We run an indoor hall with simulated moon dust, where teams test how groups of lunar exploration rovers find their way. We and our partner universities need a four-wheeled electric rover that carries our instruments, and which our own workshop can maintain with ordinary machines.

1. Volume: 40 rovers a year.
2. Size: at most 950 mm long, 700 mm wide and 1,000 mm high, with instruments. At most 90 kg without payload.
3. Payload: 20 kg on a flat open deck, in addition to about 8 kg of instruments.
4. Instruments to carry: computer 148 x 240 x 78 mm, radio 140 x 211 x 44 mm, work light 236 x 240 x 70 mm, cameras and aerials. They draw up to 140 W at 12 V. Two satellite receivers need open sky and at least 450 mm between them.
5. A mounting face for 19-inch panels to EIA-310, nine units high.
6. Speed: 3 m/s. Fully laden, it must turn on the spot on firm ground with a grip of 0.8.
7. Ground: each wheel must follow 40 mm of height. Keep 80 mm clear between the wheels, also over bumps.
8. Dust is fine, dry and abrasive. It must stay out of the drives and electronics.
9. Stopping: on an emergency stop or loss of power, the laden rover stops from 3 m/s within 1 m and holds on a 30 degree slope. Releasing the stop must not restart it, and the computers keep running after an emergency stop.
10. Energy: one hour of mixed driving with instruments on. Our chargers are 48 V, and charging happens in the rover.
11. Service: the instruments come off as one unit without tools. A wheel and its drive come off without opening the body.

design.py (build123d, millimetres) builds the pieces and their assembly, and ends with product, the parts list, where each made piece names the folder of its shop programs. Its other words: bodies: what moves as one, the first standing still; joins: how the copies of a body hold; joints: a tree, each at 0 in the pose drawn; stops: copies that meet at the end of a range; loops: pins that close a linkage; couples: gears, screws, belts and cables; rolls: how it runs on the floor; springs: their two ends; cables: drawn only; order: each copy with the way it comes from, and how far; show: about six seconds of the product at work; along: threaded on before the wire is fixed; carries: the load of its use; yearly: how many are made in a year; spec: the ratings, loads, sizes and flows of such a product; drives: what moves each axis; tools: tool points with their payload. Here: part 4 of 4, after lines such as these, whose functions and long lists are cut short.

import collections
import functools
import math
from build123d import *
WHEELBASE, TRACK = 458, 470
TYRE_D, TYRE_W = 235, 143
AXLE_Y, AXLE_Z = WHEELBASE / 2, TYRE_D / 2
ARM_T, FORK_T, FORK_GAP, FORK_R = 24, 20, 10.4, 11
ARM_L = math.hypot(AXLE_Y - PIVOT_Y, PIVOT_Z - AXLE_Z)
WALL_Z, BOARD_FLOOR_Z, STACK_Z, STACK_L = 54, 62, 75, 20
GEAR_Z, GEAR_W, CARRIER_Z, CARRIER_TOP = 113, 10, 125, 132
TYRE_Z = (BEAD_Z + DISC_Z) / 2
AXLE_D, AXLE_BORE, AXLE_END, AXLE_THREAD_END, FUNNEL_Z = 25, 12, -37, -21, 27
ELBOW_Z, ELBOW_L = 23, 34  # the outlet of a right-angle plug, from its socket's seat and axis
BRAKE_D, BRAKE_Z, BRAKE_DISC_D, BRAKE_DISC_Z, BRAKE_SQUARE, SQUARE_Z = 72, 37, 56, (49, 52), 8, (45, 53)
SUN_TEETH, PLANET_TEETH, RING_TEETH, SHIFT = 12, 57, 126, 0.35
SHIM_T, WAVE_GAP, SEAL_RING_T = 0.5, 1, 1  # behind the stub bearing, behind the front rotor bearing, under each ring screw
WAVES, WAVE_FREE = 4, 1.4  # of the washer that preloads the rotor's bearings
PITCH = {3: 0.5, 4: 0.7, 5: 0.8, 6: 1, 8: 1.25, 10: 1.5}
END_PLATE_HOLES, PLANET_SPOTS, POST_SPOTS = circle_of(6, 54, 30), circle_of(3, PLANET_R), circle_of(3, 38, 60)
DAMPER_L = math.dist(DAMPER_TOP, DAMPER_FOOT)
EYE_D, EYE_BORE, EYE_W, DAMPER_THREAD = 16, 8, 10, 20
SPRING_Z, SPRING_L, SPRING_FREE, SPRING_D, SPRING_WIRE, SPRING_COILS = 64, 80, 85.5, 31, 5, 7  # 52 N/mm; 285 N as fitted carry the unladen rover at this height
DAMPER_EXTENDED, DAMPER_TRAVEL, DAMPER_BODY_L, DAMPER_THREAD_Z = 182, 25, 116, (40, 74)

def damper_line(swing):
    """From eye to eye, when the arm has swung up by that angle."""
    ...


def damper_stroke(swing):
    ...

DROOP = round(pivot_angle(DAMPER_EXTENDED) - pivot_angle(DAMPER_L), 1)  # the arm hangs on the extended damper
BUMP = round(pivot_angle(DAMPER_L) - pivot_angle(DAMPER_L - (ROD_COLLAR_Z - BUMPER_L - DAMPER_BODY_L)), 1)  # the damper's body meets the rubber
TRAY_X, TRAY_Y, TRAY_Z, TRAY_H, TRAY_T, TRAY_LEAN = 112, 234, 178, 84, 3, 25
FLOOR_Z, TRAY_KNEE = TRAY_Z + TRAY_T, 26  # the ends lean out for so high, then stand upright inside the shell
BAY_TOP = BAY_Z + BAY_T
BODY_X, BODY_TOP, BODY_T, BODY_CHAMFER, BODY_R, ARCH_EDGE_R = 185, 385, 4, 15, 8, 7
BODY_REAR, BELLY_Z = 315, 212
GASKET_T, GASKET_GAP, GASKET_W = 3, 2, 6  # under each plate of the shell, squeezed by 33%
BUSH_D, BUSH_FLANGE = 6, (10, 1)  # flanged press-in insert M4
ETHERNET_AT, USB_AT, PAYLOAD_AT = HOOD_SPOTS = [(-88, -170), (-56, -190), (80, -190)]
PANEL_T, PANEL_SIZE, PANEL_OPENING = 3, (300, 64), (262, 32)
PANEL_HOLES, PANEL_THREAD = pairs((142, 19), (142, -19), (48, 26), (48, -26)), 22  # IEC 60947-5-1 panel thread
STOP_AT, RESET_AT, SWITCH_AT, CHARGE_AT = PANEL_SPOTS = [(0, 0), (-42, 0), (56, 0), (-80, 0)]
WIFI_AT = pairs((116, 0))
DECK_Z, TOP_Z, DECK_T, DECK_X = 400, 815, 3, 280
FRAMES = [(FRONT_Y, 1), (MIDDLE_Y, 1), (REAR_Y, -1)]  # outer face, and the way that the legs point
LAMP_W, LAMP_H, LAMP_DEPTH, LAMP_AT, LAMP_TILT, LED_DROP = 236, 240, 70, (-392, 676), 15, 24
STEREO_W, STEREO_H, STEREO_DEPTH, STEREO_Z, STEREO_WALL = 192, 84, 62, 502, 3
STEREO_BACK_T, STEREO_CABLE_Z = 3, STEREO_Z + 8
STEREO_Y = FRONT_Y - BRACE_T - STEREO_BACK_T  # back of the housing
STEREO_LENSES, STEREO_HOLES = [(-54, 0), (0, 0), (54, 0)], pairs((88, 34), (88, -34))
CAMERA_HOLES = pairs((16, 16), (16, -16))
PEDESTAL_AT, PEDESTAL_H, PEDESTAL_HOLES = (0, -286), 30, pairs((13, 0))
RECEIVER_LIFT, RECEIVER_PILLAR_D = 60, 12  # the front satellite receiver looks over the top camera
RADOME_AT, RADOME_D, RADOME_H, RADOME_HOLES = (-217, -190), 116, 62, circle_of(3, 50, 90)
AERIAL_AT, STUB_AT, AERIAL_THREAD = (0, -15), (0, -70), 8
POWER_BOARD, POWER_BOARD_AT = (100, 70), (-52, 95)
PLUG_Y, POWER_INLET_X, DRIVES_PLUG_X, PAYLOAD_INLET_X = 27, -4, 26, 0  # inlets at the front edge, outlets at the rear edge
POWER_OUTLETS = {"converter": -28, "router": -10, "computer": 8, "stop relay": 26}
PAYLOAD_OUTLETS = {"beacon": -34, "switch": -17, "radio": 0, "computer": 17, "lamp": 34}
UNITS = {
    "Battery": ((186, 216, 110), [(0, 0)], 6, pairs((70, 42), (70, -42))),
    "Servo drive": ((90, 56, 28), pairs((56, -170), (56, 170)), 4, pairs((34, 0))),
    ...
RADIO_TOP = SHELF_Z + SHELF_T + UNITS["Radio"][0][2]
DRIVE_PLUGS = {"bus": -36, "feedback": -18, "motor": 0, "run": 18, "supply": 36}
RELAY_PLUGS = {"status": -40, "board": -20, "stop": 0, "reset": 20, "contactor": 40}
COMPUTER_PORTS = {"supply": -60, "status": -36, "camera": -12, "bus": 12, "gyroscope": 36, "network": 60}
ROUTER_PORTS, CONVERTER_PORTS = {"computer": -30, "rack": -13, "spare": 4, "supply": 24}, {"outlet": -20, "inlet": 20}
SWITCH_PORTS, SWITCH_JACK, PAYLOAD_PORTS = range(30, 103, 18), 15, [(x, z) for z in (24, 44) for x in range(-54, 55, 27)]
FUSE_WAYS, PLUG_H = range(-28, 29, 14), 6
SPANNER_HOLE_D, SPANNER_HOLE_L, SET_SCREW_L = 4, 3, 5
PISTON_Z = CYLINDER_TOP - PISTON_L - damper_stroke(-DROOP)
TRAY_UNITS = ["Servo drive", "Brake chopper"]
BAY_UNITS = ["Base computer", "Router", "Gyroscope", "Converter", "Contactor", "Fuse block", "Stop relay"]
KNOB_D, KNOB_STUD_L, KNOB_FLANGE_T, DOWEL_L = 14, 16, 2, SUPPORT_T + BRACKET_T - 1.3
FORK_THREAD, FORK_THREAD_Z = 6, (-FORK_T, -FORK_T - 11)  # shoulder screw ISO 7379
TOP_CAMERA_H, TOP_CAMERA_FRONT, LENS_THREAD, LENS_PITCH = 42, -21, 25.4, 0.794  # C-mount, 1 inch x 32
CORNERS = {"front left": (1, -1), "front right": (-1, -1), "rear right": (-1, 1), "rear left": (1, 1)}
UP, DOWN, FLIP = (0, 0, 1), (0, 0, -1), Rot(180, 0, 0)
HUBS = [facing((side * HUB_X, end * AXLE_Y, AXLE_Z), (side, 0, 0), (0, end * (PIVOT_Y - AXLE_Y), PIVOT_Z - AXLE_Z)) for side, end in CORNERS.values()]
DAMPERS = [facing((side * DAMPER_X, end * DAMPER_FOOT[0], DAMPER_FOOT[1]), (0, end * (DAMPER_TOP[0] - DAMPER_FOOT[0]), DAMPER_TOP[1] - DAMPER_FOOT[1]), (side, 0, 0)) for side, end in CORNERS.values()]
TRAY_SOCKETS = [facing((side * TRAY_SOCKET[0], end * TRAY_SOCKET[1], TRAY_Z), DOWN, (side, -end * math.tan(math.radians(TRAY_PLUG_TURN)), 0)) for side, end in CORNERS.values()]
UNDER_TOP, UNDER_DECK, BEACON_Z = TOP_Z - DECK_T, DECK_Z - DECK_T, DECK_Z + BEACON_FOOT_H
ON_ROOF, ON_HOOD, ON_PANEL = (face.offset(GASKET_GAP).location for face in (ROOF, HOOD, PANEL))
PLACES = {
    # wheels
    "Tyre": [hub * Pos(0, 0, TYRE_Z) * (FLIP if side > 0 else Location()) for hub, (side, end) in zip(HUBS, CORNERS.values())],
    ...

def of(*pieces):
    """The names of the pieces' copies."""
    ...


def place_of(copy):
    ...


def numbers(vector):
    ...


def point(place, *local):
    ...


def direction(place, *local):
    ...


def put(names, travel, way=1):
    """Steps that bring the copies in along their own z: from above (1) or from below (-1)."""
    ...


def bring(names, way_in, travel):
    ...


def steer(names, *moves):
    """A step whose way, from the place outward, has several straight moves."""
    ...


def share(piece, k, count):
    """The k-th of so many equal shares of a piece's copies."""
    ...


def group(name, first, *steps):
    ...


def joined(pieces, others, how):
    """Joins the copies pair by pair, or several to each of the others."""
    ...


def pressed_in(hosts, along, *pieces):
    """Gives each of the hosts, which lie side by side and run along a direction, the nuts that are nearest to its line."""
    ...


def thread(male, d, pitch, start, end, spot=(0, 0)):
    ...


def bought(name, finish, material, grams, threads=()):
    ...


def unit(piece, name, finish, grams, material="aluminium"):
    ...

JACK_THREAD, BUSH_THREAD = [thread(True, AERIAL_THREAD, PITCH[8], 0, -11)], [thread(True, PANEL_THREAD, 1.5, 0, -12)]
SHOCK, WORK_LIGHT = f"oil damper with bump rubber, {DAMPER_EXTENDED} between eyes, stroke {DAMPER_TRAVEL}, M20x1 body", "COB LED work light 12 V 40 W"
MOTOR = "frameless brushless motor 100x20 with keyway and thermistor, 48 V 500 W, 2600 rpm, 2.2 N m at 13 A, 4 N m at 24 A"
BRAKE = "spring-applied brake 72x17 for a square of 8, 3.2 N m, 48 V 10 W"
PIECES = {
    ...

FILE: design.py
    "Sealing ring": bought("copper sealing ring DIN 7603 A 4x8", "copper", "copper", 0.3),
    "Stub shim": bought("shim ring 17x22x0.5, picked for 0.1 of end float", "steel", "steel", 0.6),
    "Wave washer": bought(f"preload spring washer with {WAVES} waves that clings in a bore of 24, 55 N at a height of {WAVE_GAP}", "blackened steel", "spring steel", 0.3) | {"flexible": True},
    "Preload screw": bought("set screw M4x5 with nylon tip", "stainless steel", "stainless steel 304", 0.3, [thread(True, 4, PITCH[4], 0, 1.5 - SET_SCREW_L)]),
    "Belly seal": bought("self-adhesive foam tape 10 thick, cut to length and butted", "black rubber", "foam", 20),
    "Panel bush": bought("barbed press-in insert M4 with flange", "brass", "brass C360", 1.2, [thread(False, 4, PITCH[4], -BODY_T - BUSH_FLANGE[1], GASKET_GAP)]),
    "Axle key": bought("parallel key DIN 6885 A 8x7x18", "steel", "steel", 7),
    "Stator": bought(MOTOR, "steel", "steel", 445),
    "Stator winding": bought(MOTOR, "copper", "copper", 330),
    "Rotor": bought(MOTOR, "blackened steel", "steel", 560),
    "Brake body": bought(BRAKE, "zinc steel", "steel", 455),
    "Brake disc": bought(BRAKE, "dark grey plastic", "phenolic laminate", 14),
    "Damper body": bought(SHOCK, "black paint", "aluminium", 95, [thread(True, DAMPER_THREAD, 1, *DAMPER_THREAD_Z)]),
    "Damper rod": bought(SHOCK, "chrome", "steel", 75),
    "Bump rubber": bought(SHOCK, "black rubber", "rubber NBR", 5),
    "Damper bolt": bought(f"shoulder screw ISO 7379 {EYE_BORE}x{FORK_T} M{FORK_THREAD}", "stainless steel", "stainless steel 304", 15, [thread(True, FORK_THREAD, PITCH[FORK_THREAD], *FORK_THREAD_Z)]),
    "Panel nut": bought("panel nut M22x1.5", "black plastic", "PA6", 3, [thread(False, PANEL_THREAD, 1.5, 0, 5)]),
    "Stop button": bought("latching mushroom stop button 22 mm, 2 NC, 48 V 1 A", "red plastic", "PA6", 60, BUSH_THREAD),
    "Reset button": bought("push button 22 mm, 1 NO, 48 V 1 A", "#2b4f9c plastic", "PA6", 35, BUSH_THREAD),
    "Main switch": bought("battery isolator switch 22 mm, 60 V 100 A", "black plastic", "PA6", 90, BUSH_THREAD),
    "Charge socket": bought("charging socket 22 mm, 3 poles, 16 A", "steel", "zinc", 45, BUSH_THREAD),
    "Payload socket": bought("payload socket 22 mm with its plug, 4 poles, 16 A", "black plastic", "PA6", 60, BUSH_THREAD),
    "Ethernet socket": bought("sealed RJ45 bulkhead socket 22 mm with its plug", "black plastic", "PA6", 30, BUSH_THREAD),
    "USB socket": bought("sealed USB bulkhead socket 22 mm with its plug", "black plastic", "PA6", 30, BUSH_THREAD),
    "Knob": bought("star knob 32 with nylon-patched stud M6x16", "black plastic", "PA6", 16, [thread(True, 6, 1, 0, -KNOB_STUD_L)]),
    "Wireless antenna": bought("stub antenna 2.4 GHz, bulkhead mount", "black plastic", "ABS", 25, JACK_THREAD),
    "Patch antenna": bought("patch antenna 5 GHz, bulkhead mount", "white plastic", "ABS", 160, JACK_THREAD),
    "Ranging antenna": bought("cloverleaf antenna 5.7 GHz, bulkhead mount", "#8a4a44 plastic", "ABS", 20, JACK_THREAD),
    "Stub antenna": bought("rod antenna 1.7 GHz, bulkhead mount", "light grey plastic", "ABS", 20, JACK_THREAD),
    **unit("Battery", "LiFePO4 battery 48 V 15 Ah with protection, thermistor, 80 A fuse and a charging port fused at 10 A", "#2b4f9c plastic", 7000, "ABS"),
    **unit("Servo drive", "servo drive 48 V 15 A, 30 A peak, CAN, with enable, brake output and thermistor input", "dark grey paint", 190),
    **unit("Brake chopper", "brake chopper with resistor of 1.5 ohm and thermal fuse, cuts in at 56 V, 2 kW for two seconds", "aluminium", 280),
    **unit("Base computer", "fanless computer 48 V 25 W with CAN and digital inputs", "black paint", 950),
    **unit("Router", "wireless router 48 V 5 W", "light grey paint", 130),
    **unit("Gyroscope", "gyroscope module, USB 5 V", "red paint", 25),
    **unit("Converter", "DC converter 48 V to 12 V 15 A", "aluminium", 220),
    **unit("Contactor", "contactor 100 A with mirror contact, suppressed coil 48 V 3 W", "black plastic", 200, "PA6"),
    **unit("Fuse block", "fuse block 58 V with return bus, 4 x 20 A and a separate way of 10 A", "black plastic", 130, "PA6"),
    **unit("Stop relay", "safety relay 48 V, two channels, monitored reset, one instant output and one that closes 0.5 s later", "yellow plastic", 170, "PA6"),
    **unit("Payload computer", "computer 12 V 60 W", "black paint", 2200),
    **unit("Deck camera", "depth camera, USB 5 V", "black paint", 130),
    **unit("Rack fuse box", "dust-tight fuse box 12 V 15 A (IP6X), one inlet and five fused outlets with sealed plugs", "black plastic", 180, "ABS"),
    **unit("Radio", "software-defined radio, four channels, 12 V 30 W", "light grey paint", 1400),
    **unit("Satellite antenna", "RTK receiver with antenna, USB 5 V", "black plastic", 150, "ABS"),
    **unit("Network switch", "Ethernet switch 5 ports, 12 V 4 W", "black paint", 210),
    "Oscillator": bought("local oscillator module, USB 5 V", "aluminium", "aluminium", 130),
    "Splitter": bought("four-way splitter, SMA", "aluminium", "aluminium", 160),
    "Camera module": bought("camera module with lens, USB 5 V", "chrome", "aluminium", 70, [thread(False, 3, PITCH[3], 0, -7, spot) for spot in CAMERA_HOLES]),
    "Top camera": bought("machine vision camera, C-mount, USB 5 V", "dark grey paint", "aluminium", 120, [
        *[thread(False, 4, PITCH[4], 0, 10, spot) for spot in PEDESTAL_HOLES],
        {"male": False, "d": LENS_THREAD, "pitch": LENS_PITCH, "from": [0, TOP_CAMERA_FRONT, TOP_CAMERA_H / 2], "to": [0, TOP_CAMERA_FRONT + 6, TOP_CAMERA_H / 2]}]),
    "Top camera lens": bought("C-mount lens 8 mm", "#45464a paint", "aluminium", 110, [thread(True, LENS_THREAD, LENS_PITCH, 0, -4)]),
    "Grommet": bought("push-in cable grommet for a hole of 16 in sheet of 3", "black rubber", "rubber EPDM", 2),
    "Strap": bought("hook-and-loop strap 25 x 600", "black fabric", "fabric", 12),
    "Cable tie": bought("cable tie 4.8 x 300", "black plastic", "PA6", 2),
    "Beacon LED stick": bought("LED stick, blue, 12 V 3 W", "#8f8fff plastic", "PC", 30),
    "Lamp": bought(WORK_LIGHT, "#26272b plastic", "aluminium", 1750,
                   [{"male": False, "d": 8, "pitch": PITCH[8], "from": [way * LAMP_W / 2, 0, 0], "to": [way * (LAMP_W / 2 - 16), 0, 0]} for way in (1, -1)]),
    "Lamp emitter": bought(WORK_LIGHT, "#eee08e plastic", "PC", 20),
    "Lamp grip": bought(WORK_LIGHT, "#8b9096 plastic", "PA6", 50),
    "Lamp guard": bought(WORK_LIGHT, "#8b9096 plastic", "PA6", 10),
}
PIECES["Bracket screw"]["finish"] = "zinc steel"  # class 8.8, tightened to 17 kN
PIECES["Corner screw"]["finish"] = "blackened steel"

ON_WHEEL = ["Hub shell", "Tyre", "Tyre core", "Rim", "Wheel disc", "Disc screw", "Rim screw", "Hub cover", "Bead ring", "Cover screw", "O-ring", "Shaft seal", "Ring gear", "Ring screw",
            "Small disc screw", "Sealing ring", "Main bearing outer ring", "Stub bearing outer ring"]
ON_ARM = ["Swing arm", "Pivot housing", "Pivot housing screw", "Pivot bearing outer ring", "Damper bolt", "Damper nut", "Axle", "Axle key", "Axle nut", "Seal sleeve", "Flange screw", "Motor housing",
          "Stator", "Stator winding", "Rotor bearing outer ring", "Hall board", "Hall washer", "Hall screw", "End plate", "End plate screw", "Planet pin", "Planet bearing inner ring",
          "Planet spacer", "Carrier post", "Carrier", "Carrier screw", "Main bearing inner ring", "Stub bearing inner ring", "Stub shim", "Wave washer", "Axle socket", "Axle plug",
          "Brake body", "Brake screw", "Stator pin"]
BODIES, JOINTS, COUPLES, LOOPS, STOPS, SPRINGS, DRIVES, CORNER_STEPS, FITTING_STEPS = {"chassis": ["Tray-1"]}, [], [], [], [], [], [], [], []
ACROSS, PAYLOAD_KG = [1, 0, 0], 20
DAMPER_SWING = [math.degrees(math.atan2(line.Y, line.X) - math.atan2(damper_line(0).Y, damper_line(0).X)) for line in (damper_line(-DROOP), damper_line(BUMP))]
# The lamp's tilt and the preload rings are set with a tool and then locked by their screws; they stand as fixed

for k, (name, (side, end)) in enumerate(CORNERS.items()):
    here = lambda *pieces: [copy for piece in pieces for copy in share(piece, k, len(CORNERS))]
    one = lambda piece, n=0: here(piece)[n]
    hub, damper, outward, inward = HUBS[k], DAMPERS[k], (side, 0, 0), (-side, 0, 0)
    arm, wheel, rotor, tube, rod = (f"{name} {part}" for part in ("arm", "wheel", "rotor", "damper", "damper rod"))
    BODIES |= {arm: here(*ON_ARM), wheel: here(*ON_WHEEL), rotor: here("Rotor shaft", "Rotor", "Rotor bearing inner ring", "Brake disc"),
               tube: here("Damper body", "Preload ring", "Preload screw"), rod: here("Damper rod", "Bump rubber")}
    JOINTS += [
        {"name": arm, "type": "hinge", "on": "chassis", "moves": arm, "at": point(hub, ARM_L, 0, 0), "axis": [end, 0, 0], "range": [-DROOP, BUMP], "holds_by": "load"},
        {"name": wheel, "type": "hinge", "on": arm, "moves": wheel, "at": point(hub, 0, 0, TYRE_Z), "axis": ACROSS},
        {"name": rotor, "type": "hinge", "on": arm, "moves": rotor, "at": point(hub, 0, 0, STACK_Z), "axis": ACROSS},
        {"name": rod, "type": "hinge", "on": "chassis", "moves": rod, "at": point(damper, 0, 0, DAMPER_L), "axis": [end, 0, 0], "range": DAMPER_SWING},
        {"name": tube, "type": "slide", "on": rod, "moves": tube, "at": point(damper, 0, 0, PISTON_Z), "axis": direction(damper, 0, 0, -1), "range": [damper_stroke(BUMP), damper_stroke(-DROOP)]},
    ]
    for n in range(3):
        planet = f"{name} planet {n + 1}"
        BODIES[planet] = [one("Planet", n), one("Planet bearing outer ring", n)]
        JOINTS.append({"name": planet, "type": "hinge", "on": arm, "moves": planet, "at": point(hub, *PLANET_SPOTS[n], GEAR_Z), "axis": ACROSS})
        COUPLES.append({"follows": planet, "drive": wheel, "ratio": RING_TEETH / PLANET_TEETH, "between": [one("Planet", n), one("Ring gear")]})
    COUPLES.append({"follows": rotor, "drive": f"{name} planet 1", "ratio": -PLANET_TEETH / SUN_TEETH, "between": [one("Rotor shaft"), one("Planet")]})
    LOOPS.append({"between": [tube, arm], "at": point(damper, 0, 0, 0), "axis": ACROSS})
    STOPS += [{"joint": arm, "at": swing, "between": here(stop, "Damper body")} for swing, stop in ((-DROOP, "Damper rod"), (BUMP, "Bump rubber"))]
    SPRINGS.append({"copy": one("Spring"), "from": [tube, point(damper, 0, 0, SPRING_Z)], "to": [rod, point(damper, 0, 0, SPRING_Z + SPRING_L)]})
    DRIVES.append({"joint": wheel, "by": here("Stator", "Rotor"), "rated": 22, "peak": 40, "speed": 1470, "brake": True})

    rings = lambda use, n=0: [one(f"{use} bearing {ring} ring", n) for ring in ("outer", "inner")]
    # Each bearing is pressed on the bench by its tight ring; the hub is then closed by hand, turning the shell until its teeth find the planets.
    CORNER_STEPS += [
        *group(f"{name} rotor", one("Rotor shaft"), put(here("Rotor"), 70), put(rings("Rotor"), 25, -1), put(rings("Rotor", 1), 30)),
        *[step for n in range(3) for step in group(f"{name} planet {n + 1}", one("Planet", n), put(rings("Planet", n), 15))],
        *group(f"{name} end plate", one("End plate"), put(here("Wave washer"), 12, -1)),
        *group(f"{name} cover", one("Hub cover"), put(rings("Main"), 15), put(here("Shaft seal"), 15, -1), put(here("O-ring"), 20)),
        *group(f"{name} shell", one("Hub shell"), put(rings("Stub"), 130, -1), put(here("Ring gear"), 115, -1), put(here("Sealing ring"), 10), put(here("Ring screw"), 40)),
        *group(f"{name} tyre", one("Tyre"), put(here("Tyre core"), 150), put(here("Rim"), 150)),  # the foam ring is squeezed in through the bead
        *group(f"{name} wheel", one("Motor housing"), put(here("Stator pin"), 15), put(here("Hall washer"), 50), put(here("Hall board"), 50), put(here("Hall screw"), 60),
               put(here("Stator", "Stator winding"), 45), bring(f"@{name} rotor", outward, 65), bring(f"@{name} end plate", outward, 30),
               put(here("End plate screw"), 30), put(here("Planet pin"), 30), *[bring(f"@{name} planet {n + 1}", outward, 25) for n in range(3)], put(here("Planet spacer"), 15),
               put(here("Carrier post"), 25), put(here("Carrier"), 15), put(here("Carrier screw"), 45), put(here("Stub shim"), 15),
               put(here("Brake body", "Brake disc"), 30, -1), put(here("Brake screw"), 35), put(here("Axle"), 10, -1), put(here("Flange screw"), 85),
               bring(f"@{name} cover", inward, 70), put(here("Seal sleeve"), 60, -1), bring(f"@{name} shell", outward, 135), put(here("Bead ring"), 60, -1), put(here("Cover screw"), 75),
               bring(f"@{name} tyre", outward, 150), put(here("Wheel disc"), 10), put(here("Disc screw", "Small disc screw", "Rim screw"), 20), put(here("Axle socket"), 15),
               bring(here("Axle key"), direction(hub, 1, 0, 0), 120)),
        *group(f"{name} damper", here("Damper body", "Damper rod", "Bump rubber"), put(here("Spring"), 160, -1), put(here("Preload ring"), 80, -1), put(here("Preload screw"), 10)),
        *group(f"{name} pivot", one("Pivot housing"), put(rings("Pivot"), 15, -1), put(here("Pivot spacer"), 45), put(rings("Pivot", 1), 15)),
        *group(f"{name} arm", one("Swing arm"), bring(f"@{name} pivot", outward, 35), put(here("Pivot housing screw"), 40)),
    ]
    FITTING_STEPS += [
        *bring(f"@{name} arm", outward, 60), *put(here("Pivot washer"), 10), *put(here("Pivot screw"), 25),
        {"put": [f"@{name} damper"], "turn": {"at": point(damper, 0, 0, DAMPER_L), "axis": [end, 0, 0], "angle": 12}, "from": list(outward), "travel": 60},
        *bring(here("Damper clip"), UP, 70), *bring(here("Damper nut"), UP, 90), *put(here("Damper bolt"), 55),
        *bring(f"@{name} wheel", outward, 80), *put(here("Axle nut"), 30), *put(here("Axle plug", "Tray plug"), 12),
    ]

UPRIGHT_NUTS = pressed_in(of("Front upright", "Rack rail"), UP, "Upright nut", "Brace nut", "Side brace nut")
ANGLE_NUTS = pressed_in(of("Slide angle"), ACROSS, "Angle nut", "Shelf nut")
JOINS = [
    *joined("Tyre", "Rim", "glue"), *joined("Tyre core", "Rim", "glue"), *joined("Shaft seal", "Hub cover", "press"), *joined("Stator pin", "Motor housing", "press"),
    *joined("Stator", "Motor housing", "glue"), *joined("Rotor", "Rotor shaft", "press"), *joined("Planet pin", "End plate", "press"), *joined("Wave washer", "End plate", "press"),
    *joined("Main bearing outer ring", "Hub cover", "press"), *joined("Stub bearing outer ring", "Hub shell", "press"), *joined("Planet bearing outer ring", "Planet", "press"),
    *joined("Rotor bearing inner ring", "Rotor shaft", "press"), *joined("Pivot bearing outer ring", "Pivot housing", "press"),
    *joined("Tray nut", "Tray", "press"), *joined("Bulkhead nut", "Bulkhead", "press"), *joined("Bracket nut", "Rack bracket", "press"), *joined("Support nut", "Side support", "press"),
    *[[nut, host, "press"] for host, nuts in (UPRIGHT_NUTS | ANGLE_NUTS).items() for nut in nuts], *joined("Corner nut", "Tray", "press"), *joined("Yoke nut", "Lamp yoke", "press"),
    *joined(of("Rib nut", "Camera bracket nut"), "Lower deck", "press"), *joined("Rest pin", "Rack bracket", "press"), *joined("Knob sleeve", "Knob", "glue"),
    *joined("Power board standoff", "Equipment shelf", "press"),
    *joined("Beacon insert", "Beacon foot", "press"), *joined("Radome insert", "Radome", "press"), *joined("Camera housing insert", "Camera housing", "press"),
    *joined("Beacon LED stick", "Beacon foot", "glue"), *joined("Beacon tube", "Beacon foot", "glue"), *joined("Beacon cap", "Beacon tube", "glue"),
    *joined("Cable tie", "Beacon tube", "tie"), *joined("Cable tie", ["Rack rail-2"], "tie"), *joined("Strap", "Payload computer", "tie"), *joined("Panel bush", "Body shell", "press"),
    *joined("Post gasket", "Top plate", "glue"), *joined(of("Belly seal", "Hatch gasket", "Hood gasket", "Panel gasket"), of("Tray", "Top plate", "Hood plate", "Rear panel"), "glue"),  # self-adhesive
    *joined(of("Oscillator", "Splitter"), "Radio", "glue"),  # adhesive pads
]

ORDER = [
    *CORNER_STEPS,
    *[step for k in (1, 2) for step in group(f"bulkhead {k}", f"Bulkhead-{k}", put(share("Bulkhead nut", k - 1, 2), 12))],
    *[step for k in (1, 2) for step in group(f"bracket {k}", f"Rack bracket-{k}", put(share("Bracket nut", k - 1, 2), 10), put(share("Rest pin", k - 1, 2), 10))],
    *[step for k, (knob, sleeve) in enumerate(zip(of("Knob"), of("Knob sleeve"))) for step in group(f"knob {k + 1}", knob, put([sleeve], 20, -1))],
    *[step for k in (1, 2) for step in group(f"support {k}", f"Side support-{k}", put(share("Support nut", k - 1, 2), 12))],
    *group("equipment", "Equipment shelf-1", put("Power board standoff", 15, -1), put(of(*BAY_UNITS), 60), put("Equipment screw", 15), put("Power board", 60), put("Power board screw", 60),
           put("Shell post", 60), put("Post screw", 15)),
    *group("rear panel", "Rear panel-1", put(of("Stop button", "Reset button", "Main switch", "Charge socket", "Wireless antenna"), 40), put(of("Panel nut")[len(HOOD_SPOTS):], 40),
           put("Wireless antenna nut", 40), put("Panel gasket", 40, -1)),
    *group("hood", "Hood plate-1", put(of("Ethernet socket", "USB socket", "Payload socket"), 40), put(of("Panel nut")[:len(HOOD_SPOTS)], 40), put("Hood gasket", 40, -1)),
    *group("lid", "Top plate-1", put("Hatch gasket", 10, -1), put("Post gasket", 10, -1)),
    *group("body", "Body shell-1",  # the bushes come in through the belly
           *[steer([bush], [12 * v for v in direction(place, 0, 0, -1)], (-0.5 * place.position.X, -0.3 * place.position.Y, 0), (0, 0, -200))
             for bush, place in zip(of("Panel bush"), PLACES["Panel bush"])],
           bring("@rear panel", (0, 1, 0), 40), bring("@hood", direction(ON_HOOD, 0, 0, 1), 40), put("Panel screw", 20)),
    *group("beacon", "Beacon foot-1", put("Beacon insert", 15), put("Beacon screw", 20), put("Beacon LED stick", 20), put("Beacon tube", 210), put("Beacon cap", 15)),
    *group("camera", "Camera housing-1", put("Camera housing insert", 10), put("Camera module", 70, -1), put("Camera module screw", 30), bring("Camera bracket-1", (0, 1, 0), 10),
           put("Camera housing screw", 45), put(of("Grommet")[-1:], 10)),
    *group("radio", "Radio shelf-1", put("Radio", 25), put("Radio screw", 15), put(of("Oscillator", "Splitter"), 10)),
    *group("radome", "Radome-1", put("Radome insert", 10)),
    *group("yoke", "Lamp yoke-1", put("Yoke nut", 10)),
    *group("top", "Top deck-1", put(of("Grommet")[:-1], 10), put(of("Patch antenna", "Ranging antenna", "Stub antenna"), 15), put("Antenna nut", 15), bring("@radome", UP, 35),
           put("Receiver pillar", 80), put("Satellite antenna", 80), put("Receiver screw", 80), put("Top unit screw", 15), put("Network switch", 15), put("Switch screw", 80), bring("@yoke", DOWN, 130), put("Yoke screw", 90),
           put("Camera pedestal", 80), put("Top camera", 60), put("Top camera screw", 50), put("Top camera lens", 20)),
    *[step for kind, hosts in (("upright", UPRIGHT_NUTS), ("angle", ANGLE_NUTS)) for k, (host, nuts) in enumerate(hosts.items()) for step in group(f"{kind} {k + 1}", host, put(nuts, 30))],
    *[step for k, (y, way) in enumerate(FRAMES) for step in group(
        f"frame {k + 1}", f"Cross brace-{k + 1}", bring(f"@upright {2 * k + 1}", (0, way, 0), 40), bring(f"@upright {2 * k + 2}", (0, way, 0), 40),
        *([*[bring(f"@angle {3 * k - n}", (0, way, 0), 50) for n in range(3)], put(share("Angle screw", k - 1, 2), 25)] if k else []), put(share("Brace screw", k, 3), 25))],
    *group("rack", "Lower deck-1", put(of("Rib nut", "Camera bracket nut"), 10), bring("@support 1", DOWN, 15), bring("@support 2", DOWN, 15),
           put("Deck screw", 20), put("Deck rib", 10), put("Rib screw", 20), put(of("Rack fuse box", "Payload computer", "Deck camera"), 80),
           bring("@frame 2", UP, 90), bring("@radio", (0, 1, 0), 500), bring("@frame 3", (0, 1, 0), 50), bring("@beacon", (-1, 0, 0), 160), bring("@frame 1", UP, 420),
           put(of("Upright screw")[:6], 15), put("Deck unit screw", 15), [{"put": of("Strap"), "in_place": "threaded"}, {"put": of("Cable tie"), "in_place": "tied"}],
           *[steer([screw], (0, 0, 36), (0, way * 30, 0), (300, 0, 0)) for screw, way in zip(of("Shelf screw"), (1, -1, 1, -1))], put("Side brace", 110), put("Side brace screw", 120),
           bring("@camera", (0, -1, 0), 50), steer(of("Camera bracket screw"), (0, 0, 20), (0, 26, 0), (320, 0, 0)), bring("@top", UP, 150), put(of("Upright screw")[6:], 90),
           bring(of("Lamp", "Lamp emitter", "Lamp grip", "Lamp guard"), (0, -1, 0), 100), put("Lamp screw", 180)),
    {"put": ["Tray-1"]}, *put(of("Tray nut", "Corner nut"), 12), *put("Corner screw", 15), *put("Tray socket", 15), *put("Tray socket nut", 90), *put(of(*TRAY_UNITS), 90), *put("Drive screw", 35),
    *bring("Side plate-1", (1, 0, 0), 15), *put(of("Side plate screw")[:4], 25), *put("Pivot shaft", 320, -1), *bring("Side plate-2", (-1, 0, 0), 70), *put(of("Side plate screw")[4:], 80),
    *put("Damper stud", 90), *put("Stud nut", 20), *put("Battery", 90), *put("Battery screw", 50), *bring(["@bulkhead 1"], UP, 110), *bring(["@bulkhead 2"], UP, 110),
    *put("Bulkhead screw", 80), *put("Pivot collar", 60), *FITTING_STEPS,
    *put("Damper guard", 90), *put("Guard screw", 50), {"put": of("Belly seal"), "in_place": "wound"},
    *bring("@equipment", UP, 20), *put("Equipment shelf screw", 95), *bring("@body", UP, 180), *bring("@lid", UP, 10), *put(of("Top plate screw", "Top plate corner screw"), 20),
    *put("Bracket block", 190), *bring("@bracket 1", (1, 0, 0), 130), *bring("@bracket 2", (-1, 0, 0), 130), *put("Bracket washer", 130), *put("Bracket screw", 200),
    *bring("@rack", UP, 210), *[step for k, knob in enumerate(of("Knob")) for step in bring(f"@knob {k + 1}", direction(place_of(knob), 0, 0, 1), 130)],
]

# Supply rails
#   48 V: the battery (15 Ah, 80 A fuse), through the main switch; plus and return are single cores of 16 mm2. It charges in place, through a port of its own.
#   Drive rail, 48 V, 52 A (96 A for two seconds): through the contactor to the fuse block, and from its 20 A fuses and its return bus to the four servo drives (2 x 1.5 mm2).
#     The brake chopper lies on it behind the contactor, and burns what a full or cut-off battery does not take. If its thermal fuse opens, the drives trip and the brakes close.
#   Logic rail, 48 V, 5 A: from ahead of the contactor through the block's 10 A fuse to the power board, whose fuses feed the base computer, the router, the converter and the stop relay.
#   Run rail, 48 V, 1 A: from the stop relay's instant output, through the power board, to the drives' enable inputs and brake outputs, and through 22 ohm to precharge the drive rail.
#   Rack rail, 12 V, 12 A: from the converter through the payload socket to the rack's fuse box (2 x 1.5 mm2), whose fuses feed the lamp, the computer, the radio, the switch and the beacon.
#   5 V: from each servo drive to its Hall board (20 mA), and from the computers' USB ports to the gyroscope, cameras, satellite receivers and oscillator.
#   Every lead beyond the fuse block has both poles in one sheath.
# Wheels: each has its own servo drive, on the base computer's CAN bus. Three phase cores of 1.5 mm2 (24 A give the peak torque) and the leads of Hall board, thermistor and brake
#   end in the axle's socket; a hybrid cable with two plugs joins it to a socket in the tray. The drive cuts the current back when the winding reaches 110 C. There are no fans.
# Stop: either contact of the button drops the stop relay, and with it the run rail and the contactor. The springs of the four brakes (34 N m a wheel) then stop the laden rover
#   from 3 m/s and hold it on 35 degrees, as they do whenever power fails. Stopping within 1 m still waits for a wheelbase 100 mm longer, and for tests. The computers run on and read the relay's state. The relay closes again only when the button is
#   released, the contactor's mirror contact shows it open, and the reset button is pressed; its delayed output then closes the contactor on the precharged drives.
# Data: one Ethernet lead joins router and rack switch, and one USB lead the base computer and the deck camera, each through a socket in the hood.
def cable(d, finish, *stations):
    """A cable through stations (point), (point, direction) or (body, point, direction); a direction that is left out follows the neighbours."""
    full = [s if isinstance(s[0], str) else ("chassis", *s) if isinstance(s[0], (tuple, list)) else ("chassis", s, None) for s in stations]
    at = [Vector(*s[1]) for s in full]
    lean = lambda k: (at[min(k + 1, len(at) - 1)] - at[k]).normalized() + (at[k] - at[k - 1]).normalized() if 0 < k < len(at) - 1 else at[k + 1] - at[k] if not k else at[k] - at[k - 1]
    return {"d": d, "finish": finish, "through": [[body, numbers(at[k]), numbers((Vector(*way) if way else lean(k)).normalized())] for k, (body, _, way) in enumerate(full)]}


def power_plug(x, row=1):
    return POWER_BOARD_AT[0] + x, POWER_BOARD_AT[1] + row * PLUG_Y, BAY_TOP + 20


def payload_plug(x, row=1):
    return point(PLACES["Rack fuse box"][0], x, row * PLUG_Y, UNITS["Rack fuse box"][0][2] + PLUG_H)


def top_plug(name, x, y=0):
    return point(PLACES[name][0], x, y, UNITS[name][0][2] + (0 if y else PLUG_H))


def drive_plug(side, end, name):
    (*_, height), places, *_ = UNITS["Servo drive"]
    return (side * (places[0][0] + DRIVE_PLUGS[name]), end * abs(places[0][1]), FLOOR_Z + height + PLUG_H)


def port(name, way, along):
    """The floor of a socket in that side of a unit."""
    width, depth, height = UNITS[name][0]
    return point(PLACES[name][0], way[0] * (width / 2 - 4) if way[0] else along, way[1] * (depth / 2 - 4) if way[1] else along, height / 2)


def computer_port(name):
    return port("Base computer", AHEAD, COMPUTER_PORTS[name])


def payload_port(n):
    return point(PLACES["Payload computer"][0], PAYLOAD_PORTS[n][0], 4 - UNITS["Payload computer"][0][1] / 2, PAYLOAD_PORTS[n][1])


def switch_port(z):
    return point(PLACES["Network switch"][0], 0, 6 - UNITS["Network switch"][0][1] / 2, z)


def behind(plate, spot):
    """The terminals of a part in the hood plate or the rear panel."""
    return point(plate, *spot, PANEL_T - 34)


BLACK, RED, BLUE, GREY = "black rubber", "red plastic", "#2d4f86 plastic", "grey plastic"
AHEAD, BACK, LEFT, RIGHT = (0, -1, 0), (0, 1, 0), (1, 0, 0), (-1, 0, 0)
HOOD_UP, SOCKET_BACK = direction(ON_HOOD, 0, 0, 1), AXLE_END + 2
HUB_LEADS = [  # in a hub's own axes: three phases and the thermistor, the Hall board, the brake
    *[(d, [((40.5, y, 69), DOWN), ((40.5, y, 42.5), DOWN), ((32.5, y, 34.5), RIGHT), ((10, y, 34.5), RIGHT), ((2, y, 26.5), DOWN), ((2, y, SOCKET_BACK), DOWN)])
      for d, y in ((2.4, -3.8), (2.4, -1.3), (2.4, 1.3), (2, 3.6))],
    (3.5, [((-25, 31, 66.5), (-0.8, -0.6, 0)), ((-42, 10.5, 66.5), (-0.2, -1, 0)), ((-43.5, -1.5, 54.5), DOWN), ((-43.5, -1.5, 45.5), DOWN), ((-32.5, -1.5, 34.5), LEFT), ((-13, -1.5, 34.5), LEFT),
           ((-2, -1.5, 23.5), DOWN), ((-2, -1.5, SOCKET_BACK), DOWN)]),
    (3, [((-2, 14, BRAKE_Z - 1), (0, -1, -0.3)), ((-2, 2.5, 22), DOWN), ((-2, 2.5, SOCKET_BACK), DOWN)]),
]
CABLES = []
for hub, axle_plug, tray_plug, (name, (side, end)) in zip(HUBS, PLACES["Axle plug"], TRAY_SOCKETS, CORNERS.items()):
    arm, (x, y, _) = f"{name} arm", tray_plug.position
    CABLES += [
        *[cable(d, BLACK, *[(arm, point(hub, *spot), direction(hub, *heading)) for spot, heading in way]) for d, way in HUB_LEADS],
        cable(10, BLACK, (arm, point(axle_plug, ELBOW_L, 0, ELBOW_Z), direction(axle_plug, 1, 0, 0)), ((side * 99, end * 148, 146), (0, -end, 0.3)),
              (point(tray_plug, ELBOW_L, 0, ELBOW_Z), direction(tray_plug, -1, 0, 0))),
        *[cable(d, BLACK, ((x + side * across, y, TRAY_Z + 2), UP), ((x + side * across, y, 220), UP), (((x + side * across + plug[0]) / 2, (y + plug[1]) / 2, top), (plug[0] - x, plug[1] - y, 0)),
                ((*plug[:2], 220), DOWN), (plug, DOWN))
          for d, across, top, plug in ((7, 2.3, 246, drive_plug(side, end, "motor")), (4.5, -3.6, 243, drive_plug(side, end, "feedback")))],
    ]
CABLES += [
    # battery, main switch, contactor, fuse block, drives and chopper
    cable(8, RED, ((-34, 110, 247), BACK), ((-34, 180, 247), BACK), ((-42, 240, 291), (-0.1, 0.4, 1)), (behind(ON_PANEL, (SWITCH_AT[0] - 4, 0)), BACK)),
    cable(8, RED, (behind(ON_PANEL, (SWITCH_AT[0] + 5, 0)), AHEAD), (-20, 222, 352), ((44, 180, 353), (1, -0.5, 0))),
    cable(8, RED, ((68, 174, 353), AHEAD), ((69, 156, 353), AHEAD), ((84, 104, 322), (0.2, -1, -0.9))),
    cable(8, BLACK, ((34, 110, 247), BACK), ((34, 190, 247), BACK), ((64, 246, 290), (0.5, 0.2, 1)), (116, 208, 330), ((136, 128, 326), AHEAD), ((96, 84, 318), RIGHT)),
    *[cable(7, RED, (top_plug("Fuse block", FUSE_WAYS[n], end * 15), UP), *way, (drive_plug(side, end, "supply"), DOWN)) for n, side, end, way in (
        (0, -1, 1, [((16, 126, 362), (-0.6, 1, 0)), ((-58, 212, 362), (-0.6, 1, -0.1)), ((-88, 236, 310), (-0.1, -0.3, -1))]),
        (1, -1, -1, [((18, 48, 360), (-1, -0.7, 0)), (-80, -4, 360), ((-120, -70, 350), AHEAD), ((-98, -166, 300), (0.2, -0.3, -1))]),
        (2, 1, -1, [((72, 40, 360), (0.6, -1, 0)), ((120, -60, 352), AHEAD), ((98, -166, 300), (-0.2, -0.3, -1))]),
        (3, 1, 1, [((92, 122, 360), (0.8, 1, 0)), ((118, 190, 356), BACK), ((96, 236, 310), (-0.3, -0.2, -1))]))],
    cable(7, RED, ((28, 104, 316), BACK), ((28, 196, 316), BACK), ((16, 228, 280), (-0.3, -0.1, -1)), (top_plug("Brake chopper", 0), DOWN)),
    cable(6, BLACK, (behind(ON_PANEL, CHARGE_AT), AHEAD), ((50, 250, 294), (-0.6, -0.6, -1)), ((0, 180, 247), AHEAD), ((0, 110, 247), AHEAD)),  # charging lead
    # power board: the link to its fuse, its inlet, and its three loads
    cable(4, RED, ((48, 174, 354), AHEAD), ((66, 124, 362), (0.6, -1, 0)), (top_plug("Fuse block", FUSE_WAYS[4], 15), DOWN)),
    cable(6, RED, (top_plug("Fuse block", FUSE_WAYS[4], -15), UP), ((50, 78, 370), RIGHT), ((-20, 78, 366), RIGHT), (power_plug(POWER_INLET_X, -1), DOWN)),
    cable(4, RED, (power_plug(POWER_OUTLETS["converter"]), UP), ((-104, 106, 344), (-1, -1, 0)), ((-134, 56, 326), (0, -1, -0.4)), (port("Converter", RIGHT, CONVERTER_PORTS["inlet"]), LEFT)),
    cable(4, RED, (power_plug(POWER_OUTLETS["router"]), UP), ((-30, 100, 350), (1, -0.8, 0)), (60, 56, 346), ((132, 56, 328), (0.2, -0.4, -1)), (port("Router", LEFT, ROUTER_PORTS["supply"]), RIGHT)),
    cable(4, RED, (power_plug(POWER_OUTLETS["computer"]), UP), ((-66, 96, 352), (-0.8, -1, 0)), ((-112, -10, 340), AHEAD), ((-112, -130, 330), AHEAD), ((-86, -176, 323), LEFT),
          (computer_port("supply"), BACK)),
    # stop relay: supply and run rail, buttons, contactor, and its state to the computer
    cable(5, RED, (power_plug(POWER_OUTLETS["stop relay"]), UP), ((-36, 148, 353), (-0.5, 1, 0)), (top_plug("Stop relay", RELAY_PLUGS["board"]), DOWN)),
    *[cable(4, GREY, (top_plug("Stop relay", RELAY_PLUGS[name]), UP), ((x, 200, 347), (0.3, 1, 0)), (behind(ON_PANEL, spot), BACK)) for name, x, spot in (("stop", -26, STOP_AT), ("reset", -4, RESET_AT))],
    cable(4, BLUE, (top_plug("Stop relay", RELAY_PLUGS["contactor"]), UP), ((16, 154, 348), (0.3, -1, 0)), ((38, 130, 334), (1, 0, -0.5)), ((56, 156, 322), BACK)),
    cable(3, GREY, (top_plug("Stop relay", RELAY_PLUGS["status"]), UP), ((-86, 154, 350), (-0.8, -1, 0)), ((-128, 20, 344), AHEAD), ((-128, -130, 334), AHEAD), ((-82, -190, 323), LEFT),
          (computer_port("status"), BACK)),
    # from the power board's five-pole plug: precharge, and the run rail to the front and the rear drives
    cable(2.5, RED, (power_plug(DRIVES_PLUG_X - 10, -1), UP), ((-16, 84, 342), (1, 0.4, 0)), ((20, 86, 322), (1, 0, -0.3))),
    cable(4, BLUE, (power_plug(DRIVES_PLUG_X, -1), UP), ((-44, 46, 344), (-0.8, -1, 0)), (-104, -12, 334), ((-114, -70, 322), AHEAD), ((-84, -164, 296), (0.4, -0.3, -1)), (drive_plug(-1, -1, "run"), DOWN)),
    cable(4, BLUE, (power_plug(DRIVES_PLUG_X + 8, -1), UP), ((-36, 90, 358), (-1, 0.8, 0)), ((-116, 170, 346), BACK), ((-78, 228, 300), (0.3, -0.2, -1)), (drive_plug(-1, 1, "run"), DOWN)),
    *[cable(d, BLUE, (drive_plug(1, end, name), UP), ((0, end * y, z), RIGHT), (drive_plug(-1, end, name), DOWN)) for end in (1, -1) for d, name, y, z in ((4, "run", 186, 268), (3, "bus", 170, 235))],
    # data in the body
    cable(3, BLUE, (computer_port("bus"), AHEAD), ((16, -172, 290), DOWN), (drive_plug(1, -1, "bus"), DOWN)),
    cable(3, BLUE, (drive_plug(-1, -1, "bus"), UP), ((-50, -166, 280), (-0.7, 0.1, 1)), ((-116, -110, 310), BACK), ((-116, 170, 316), BACK), ((-60, 226, 290), (1, -0.1, -1)), (drive_plug(-1, 1, "bus"), DOWN)),
    cable(3, GREY, (computer_port("gyroscope"), AHEAD), ((34, -166, 338), UP), ((28, -130, 354), BACK), ((14, -10, 350), BACK), ((4, 32, 326), DOWN), (port("Gyroscope", BACK, 0), AHEAD)),
    cable(5, GREY, (computer_port("network"), AHEAD), ((94, -180, 323), LEFT), ((132, -130, 322), BACK), ((138, -50, 316), BACK), (port("Router", LEFT, ROUTER_PORTS["computer"]), RIGHT)),
    *[cable(3, BLACK, ((x, BODY_REAR - 6, 335), AHEAD), (x * 1.1, 220, 366), (x, 160, 376), ((74 + x / 12, 80, 376), (-x / 300, -1, 0)), ((74 + x / 12, 44, 324), DOWN)) for x, _ in WIFI_AT],
    # to the sockets in the hood, and from their plugs to the rack
    cable(7, RED, (port("Converter", RIGHT, CONVERTER_PORTS["outlet"]), RIGHT), ((-140, -50, 316), AHEAD), ((-130, -150, 312), (0.4, -1, 0)), (-20, -200, 300), ((56, -222, 284), (1, -0.2, 0)),
          (behind(ON_HOOD, PAYLOAD_AT), HOOD_UP)),
    cable(5, GREY, (port("Router", LEFT, ROUTER_PORTS["rack"]), LEFT), ((150, -44, 314), AHEAD), ((134, -160, 312), (-0.5, -1, 0)), (20, -196, 306), ((-62, -204, 288), (-1, -0.1, 0)),
          (behind(ON_HOOD, ETHERNET_AT), HOOD_UP)),
    cable(4, GREY, (computer_port("camera"), AHEAD), ((-20, -180, 316), (-0.3, -1, -0.5)), ((-44, -216, 290), (-0.6, -1, 0)), (behind(ON_HOOD, USB_AT), HOOD_UP)),
    cable(7, BLACK, (point(ON_HOOD, *PAYLOAD_AT, PANEL_T + 32), HOOD_UP), ((80, -275, 392.5), AHEAD), ((77, -308, 391), (-0.2, -1, 0)), ((70, -334, 417), (-0.2, 0, 1)), ((60, -290, 450), BACK),
          (payload_plug(PAYLOAD_INLET_X, -1), (0, 0.5, -1))),
    *[cable(d, BLACK, (point(ON_HOOD, x, y, PANEL_T + 24), HOOD_UP), ((x - 2, y - 86, 389 + (y + 170) / 4), (0, -1, -0.3)), (x - 8, -340, 346), ((over, -374, 390), UP), ((over, -316, 448), BACK), *rest)
      for d, (x, y), over, rest in ((5, ETHERNET_AT, -104, [(-112, -262, 490), (-118, -248, 640), (-140, -230, 698), (switch_port(SWITCH_PORTS[4]), BACK)]),
                                    (4, USB_AT, -84, [((-82, -248, 437), DOWN), ((-80, -278, 420), AHEAD)]))],
    # from the rack's fuse box
    cable(5, BLACK, (payload_plug(PAYLOAD_OUTLETS["lamp"]), UP), (60, -230, 490), (10, -272, 546), ((0, -310, 563), (0, -1, 0.5)), ((0, -333, 586), (0, -1, 1))),
    cable(3, BLACK, (payload_plug(PAYLOAD_OUTLETS["beacon"]), UP), (-10, -196, 446), (-100, -193, 412), ((-150, -193, 412), RIGHT), ((-165, -193, 428), UP), ((-165, -193, 436), UP)),
    cable(5, BLACK, (payload_plug(PAYLOAD_OUTLETS["computer"]), UP), (50, -180, 462), ((30, -130, 470), BACK), (payload_port(0), BACK)),
    cable(4, BLACK, (payload_plug(PAYLOAD_OUTLETS["radio"]), UP), (20, -180, 476), ((-4, -130, 500), BACK), (-16, 0, 540), (0, 26, 590), ((40, 55, 580), BACK)),
    cable(3, BLACK, (payload_plug(PAYLOAD_OUTLETS["switch"]), UP), (-60, -215, 560), (-106, -232, 690), (-130, -228, 782), (switch_port(SWITCH_JACK), BACK)),
    # data in the rack
    cable(5, BLACK, (switch_port(SWITCH_PORTS[2]), AHEAD), (-130, -236, 716), (-84, -226, 620), (-30, -190, 500), ((0, -130, 478), BACK), (payload_port(1), BACK)),
    cable(4, GREY, ((150, 170, 416), LEFT), (200, 150, 470), (204, 90, 560), ((160, 78, 583), RIGHT)),
    *[cable(3, BLACK, ((x, STEREO_Y - 29, STEREO_Z), (-x / 80, 1, 0)), ((x / 19, STEREO_Y - 3, STEREO_CABLE_Z), BACK), ((x / 19, STEREO_Y + 6, STEREO_CABLE_Z), BACK),
            (x / 9 + 10, -220, 496), ((x / 9 + 20, -130, 486), BACK), (payload_port(7 + n), BACK))
      for n, (x, _) in enumerate(STEREO_LENSES)],
    cable(4, BLACK, ((0, -265, 859), BACK), (0, -205, 856), ((0, -172, 820), DOWN), ((0, -172, 800), DOWN), (20, -200, 740), (120, -250, 600), (182, -258, 540),
          (236, -292, 480), (275, -306, 436), (215, -270, 440), (130, -205, 470), ((60, -130, 466), BACK), (payload_port(4), BACK)),
    *[cable(3, BLACK, ((47, y, TOP_Z + lift + 16), LEFT), ((72, y, TOP_Z + lift + 1), DOWN), ((72, y, TOP_Z - 12), DOWN), *rest) for y, lift, rest in (
        (-226, RECEIVER_LIFT, [(50, -195, 740), ((0, -130, 672), BACK), (-14, -40, 620), (-4, -6, 500), (payload_port(5), BACK)]),
        (306, 0, [(40, 284, 740), (-4, 286, 600), (-4, 292, 470), ((40, 270, 430), AHEAD)]))],
    # antenna leads and the oscillator's jumpers
    *[cable(4, BLUE, ((x, y, UNDER_TOP - 8), DOWN), *way, (170, 50 + 16 * k, 680), (215, 100 + 18 * k, 616), ((168, 124 + 18 * k, 585), RIGHT))
      for k, ((x, y), way) in enumerate(((AERIAL_AT, [(50, 0, 740)]), (STUB_AT, [(50, -40, 740)]), (RADOME_AT, [((-214, -140, 760), BACK), (-180, -50, 776), (20, -20, 716)])))],
    *[cable(3, GREY, ((163, y0, RADIO_TOP + 9), LEFT), (186, (y0 + y1) / 2, (RADIO_TOP + 9 + z) / 2), ((x1, y1, z), RIGHT))
      for y0, x1, y1, z in ((120, 163, 164, RADIO_TOP + 9), (182, 168, 196, 585), (200, 168, 214, 585), (218, 168, 232, 585), (236, 168, 250, 585))],
    cable(3, BLACK, ((105, 102, RADIO_TOP + 9), RIGHT), (20, 80, 610), (-8, 30, 560), (10, -10, 474), (payload_port(6), BACK)),
]


product = {
    "name": "Swarm-navigation rover",
    "yearly": 40,
    "pieces": PIECES,
    "bodies": BODIES,
    "joins": JOINS,
    "joints": JOINTS,
    "stops": STOPS,
    "loops": LOOPS,
    "couples": COUPLES,
    "springs": SPRINGS,
    "drives": DRIVES,
    "tools": [{"on": "Lower deck-1", "at": [0, 0, DECK_Z], "payload_kg": PAYLOAD_KG}],
    "carries": [{"on": ["Lower deck-1"], "newtons": 10 * PAYLOAD_KG}],
    "rolls": {"along": [0, -1, 0], "wheels": [[f"{name} wheel", f"Tyre-{k + 1}"] for k, name in enumerate(CORNERS)]},
    "cables": CABLES,
    "order": ORDER,
    "show": [
        {"light": True, "seconds": 0.5},
        {"move": {"roll": 600}, "seconds": 2},
        {"move": {"front left arm": BUMP, "rear right arm": BUMP}, "seconds": 0.7},
        {"move": {"front left arm": 0, "rear right arm": 0, "front right arm": BUMP, "rear left arm": BUMP}, "seconds": 0.7},
        {"move": {"front right arm": 0, "rear left arm": 0}, "seconds": 0.6},
        {"move": {"roll": 0}, "seconds": 2},
    ],
    "spec": {
        "grams": 70000,
        "volts": 48,
        "size": [None, TRACK + TYRE_W, None],
        "loads": [{"on": "Tyre-1", "newtons": 240, "way": [-1, 0, 0], "at": [TRACK / 2, -AXLE_Y, 0]}],  # a tyre skids sideways in a laden turn on the spot, at a grip of 1
    },
}
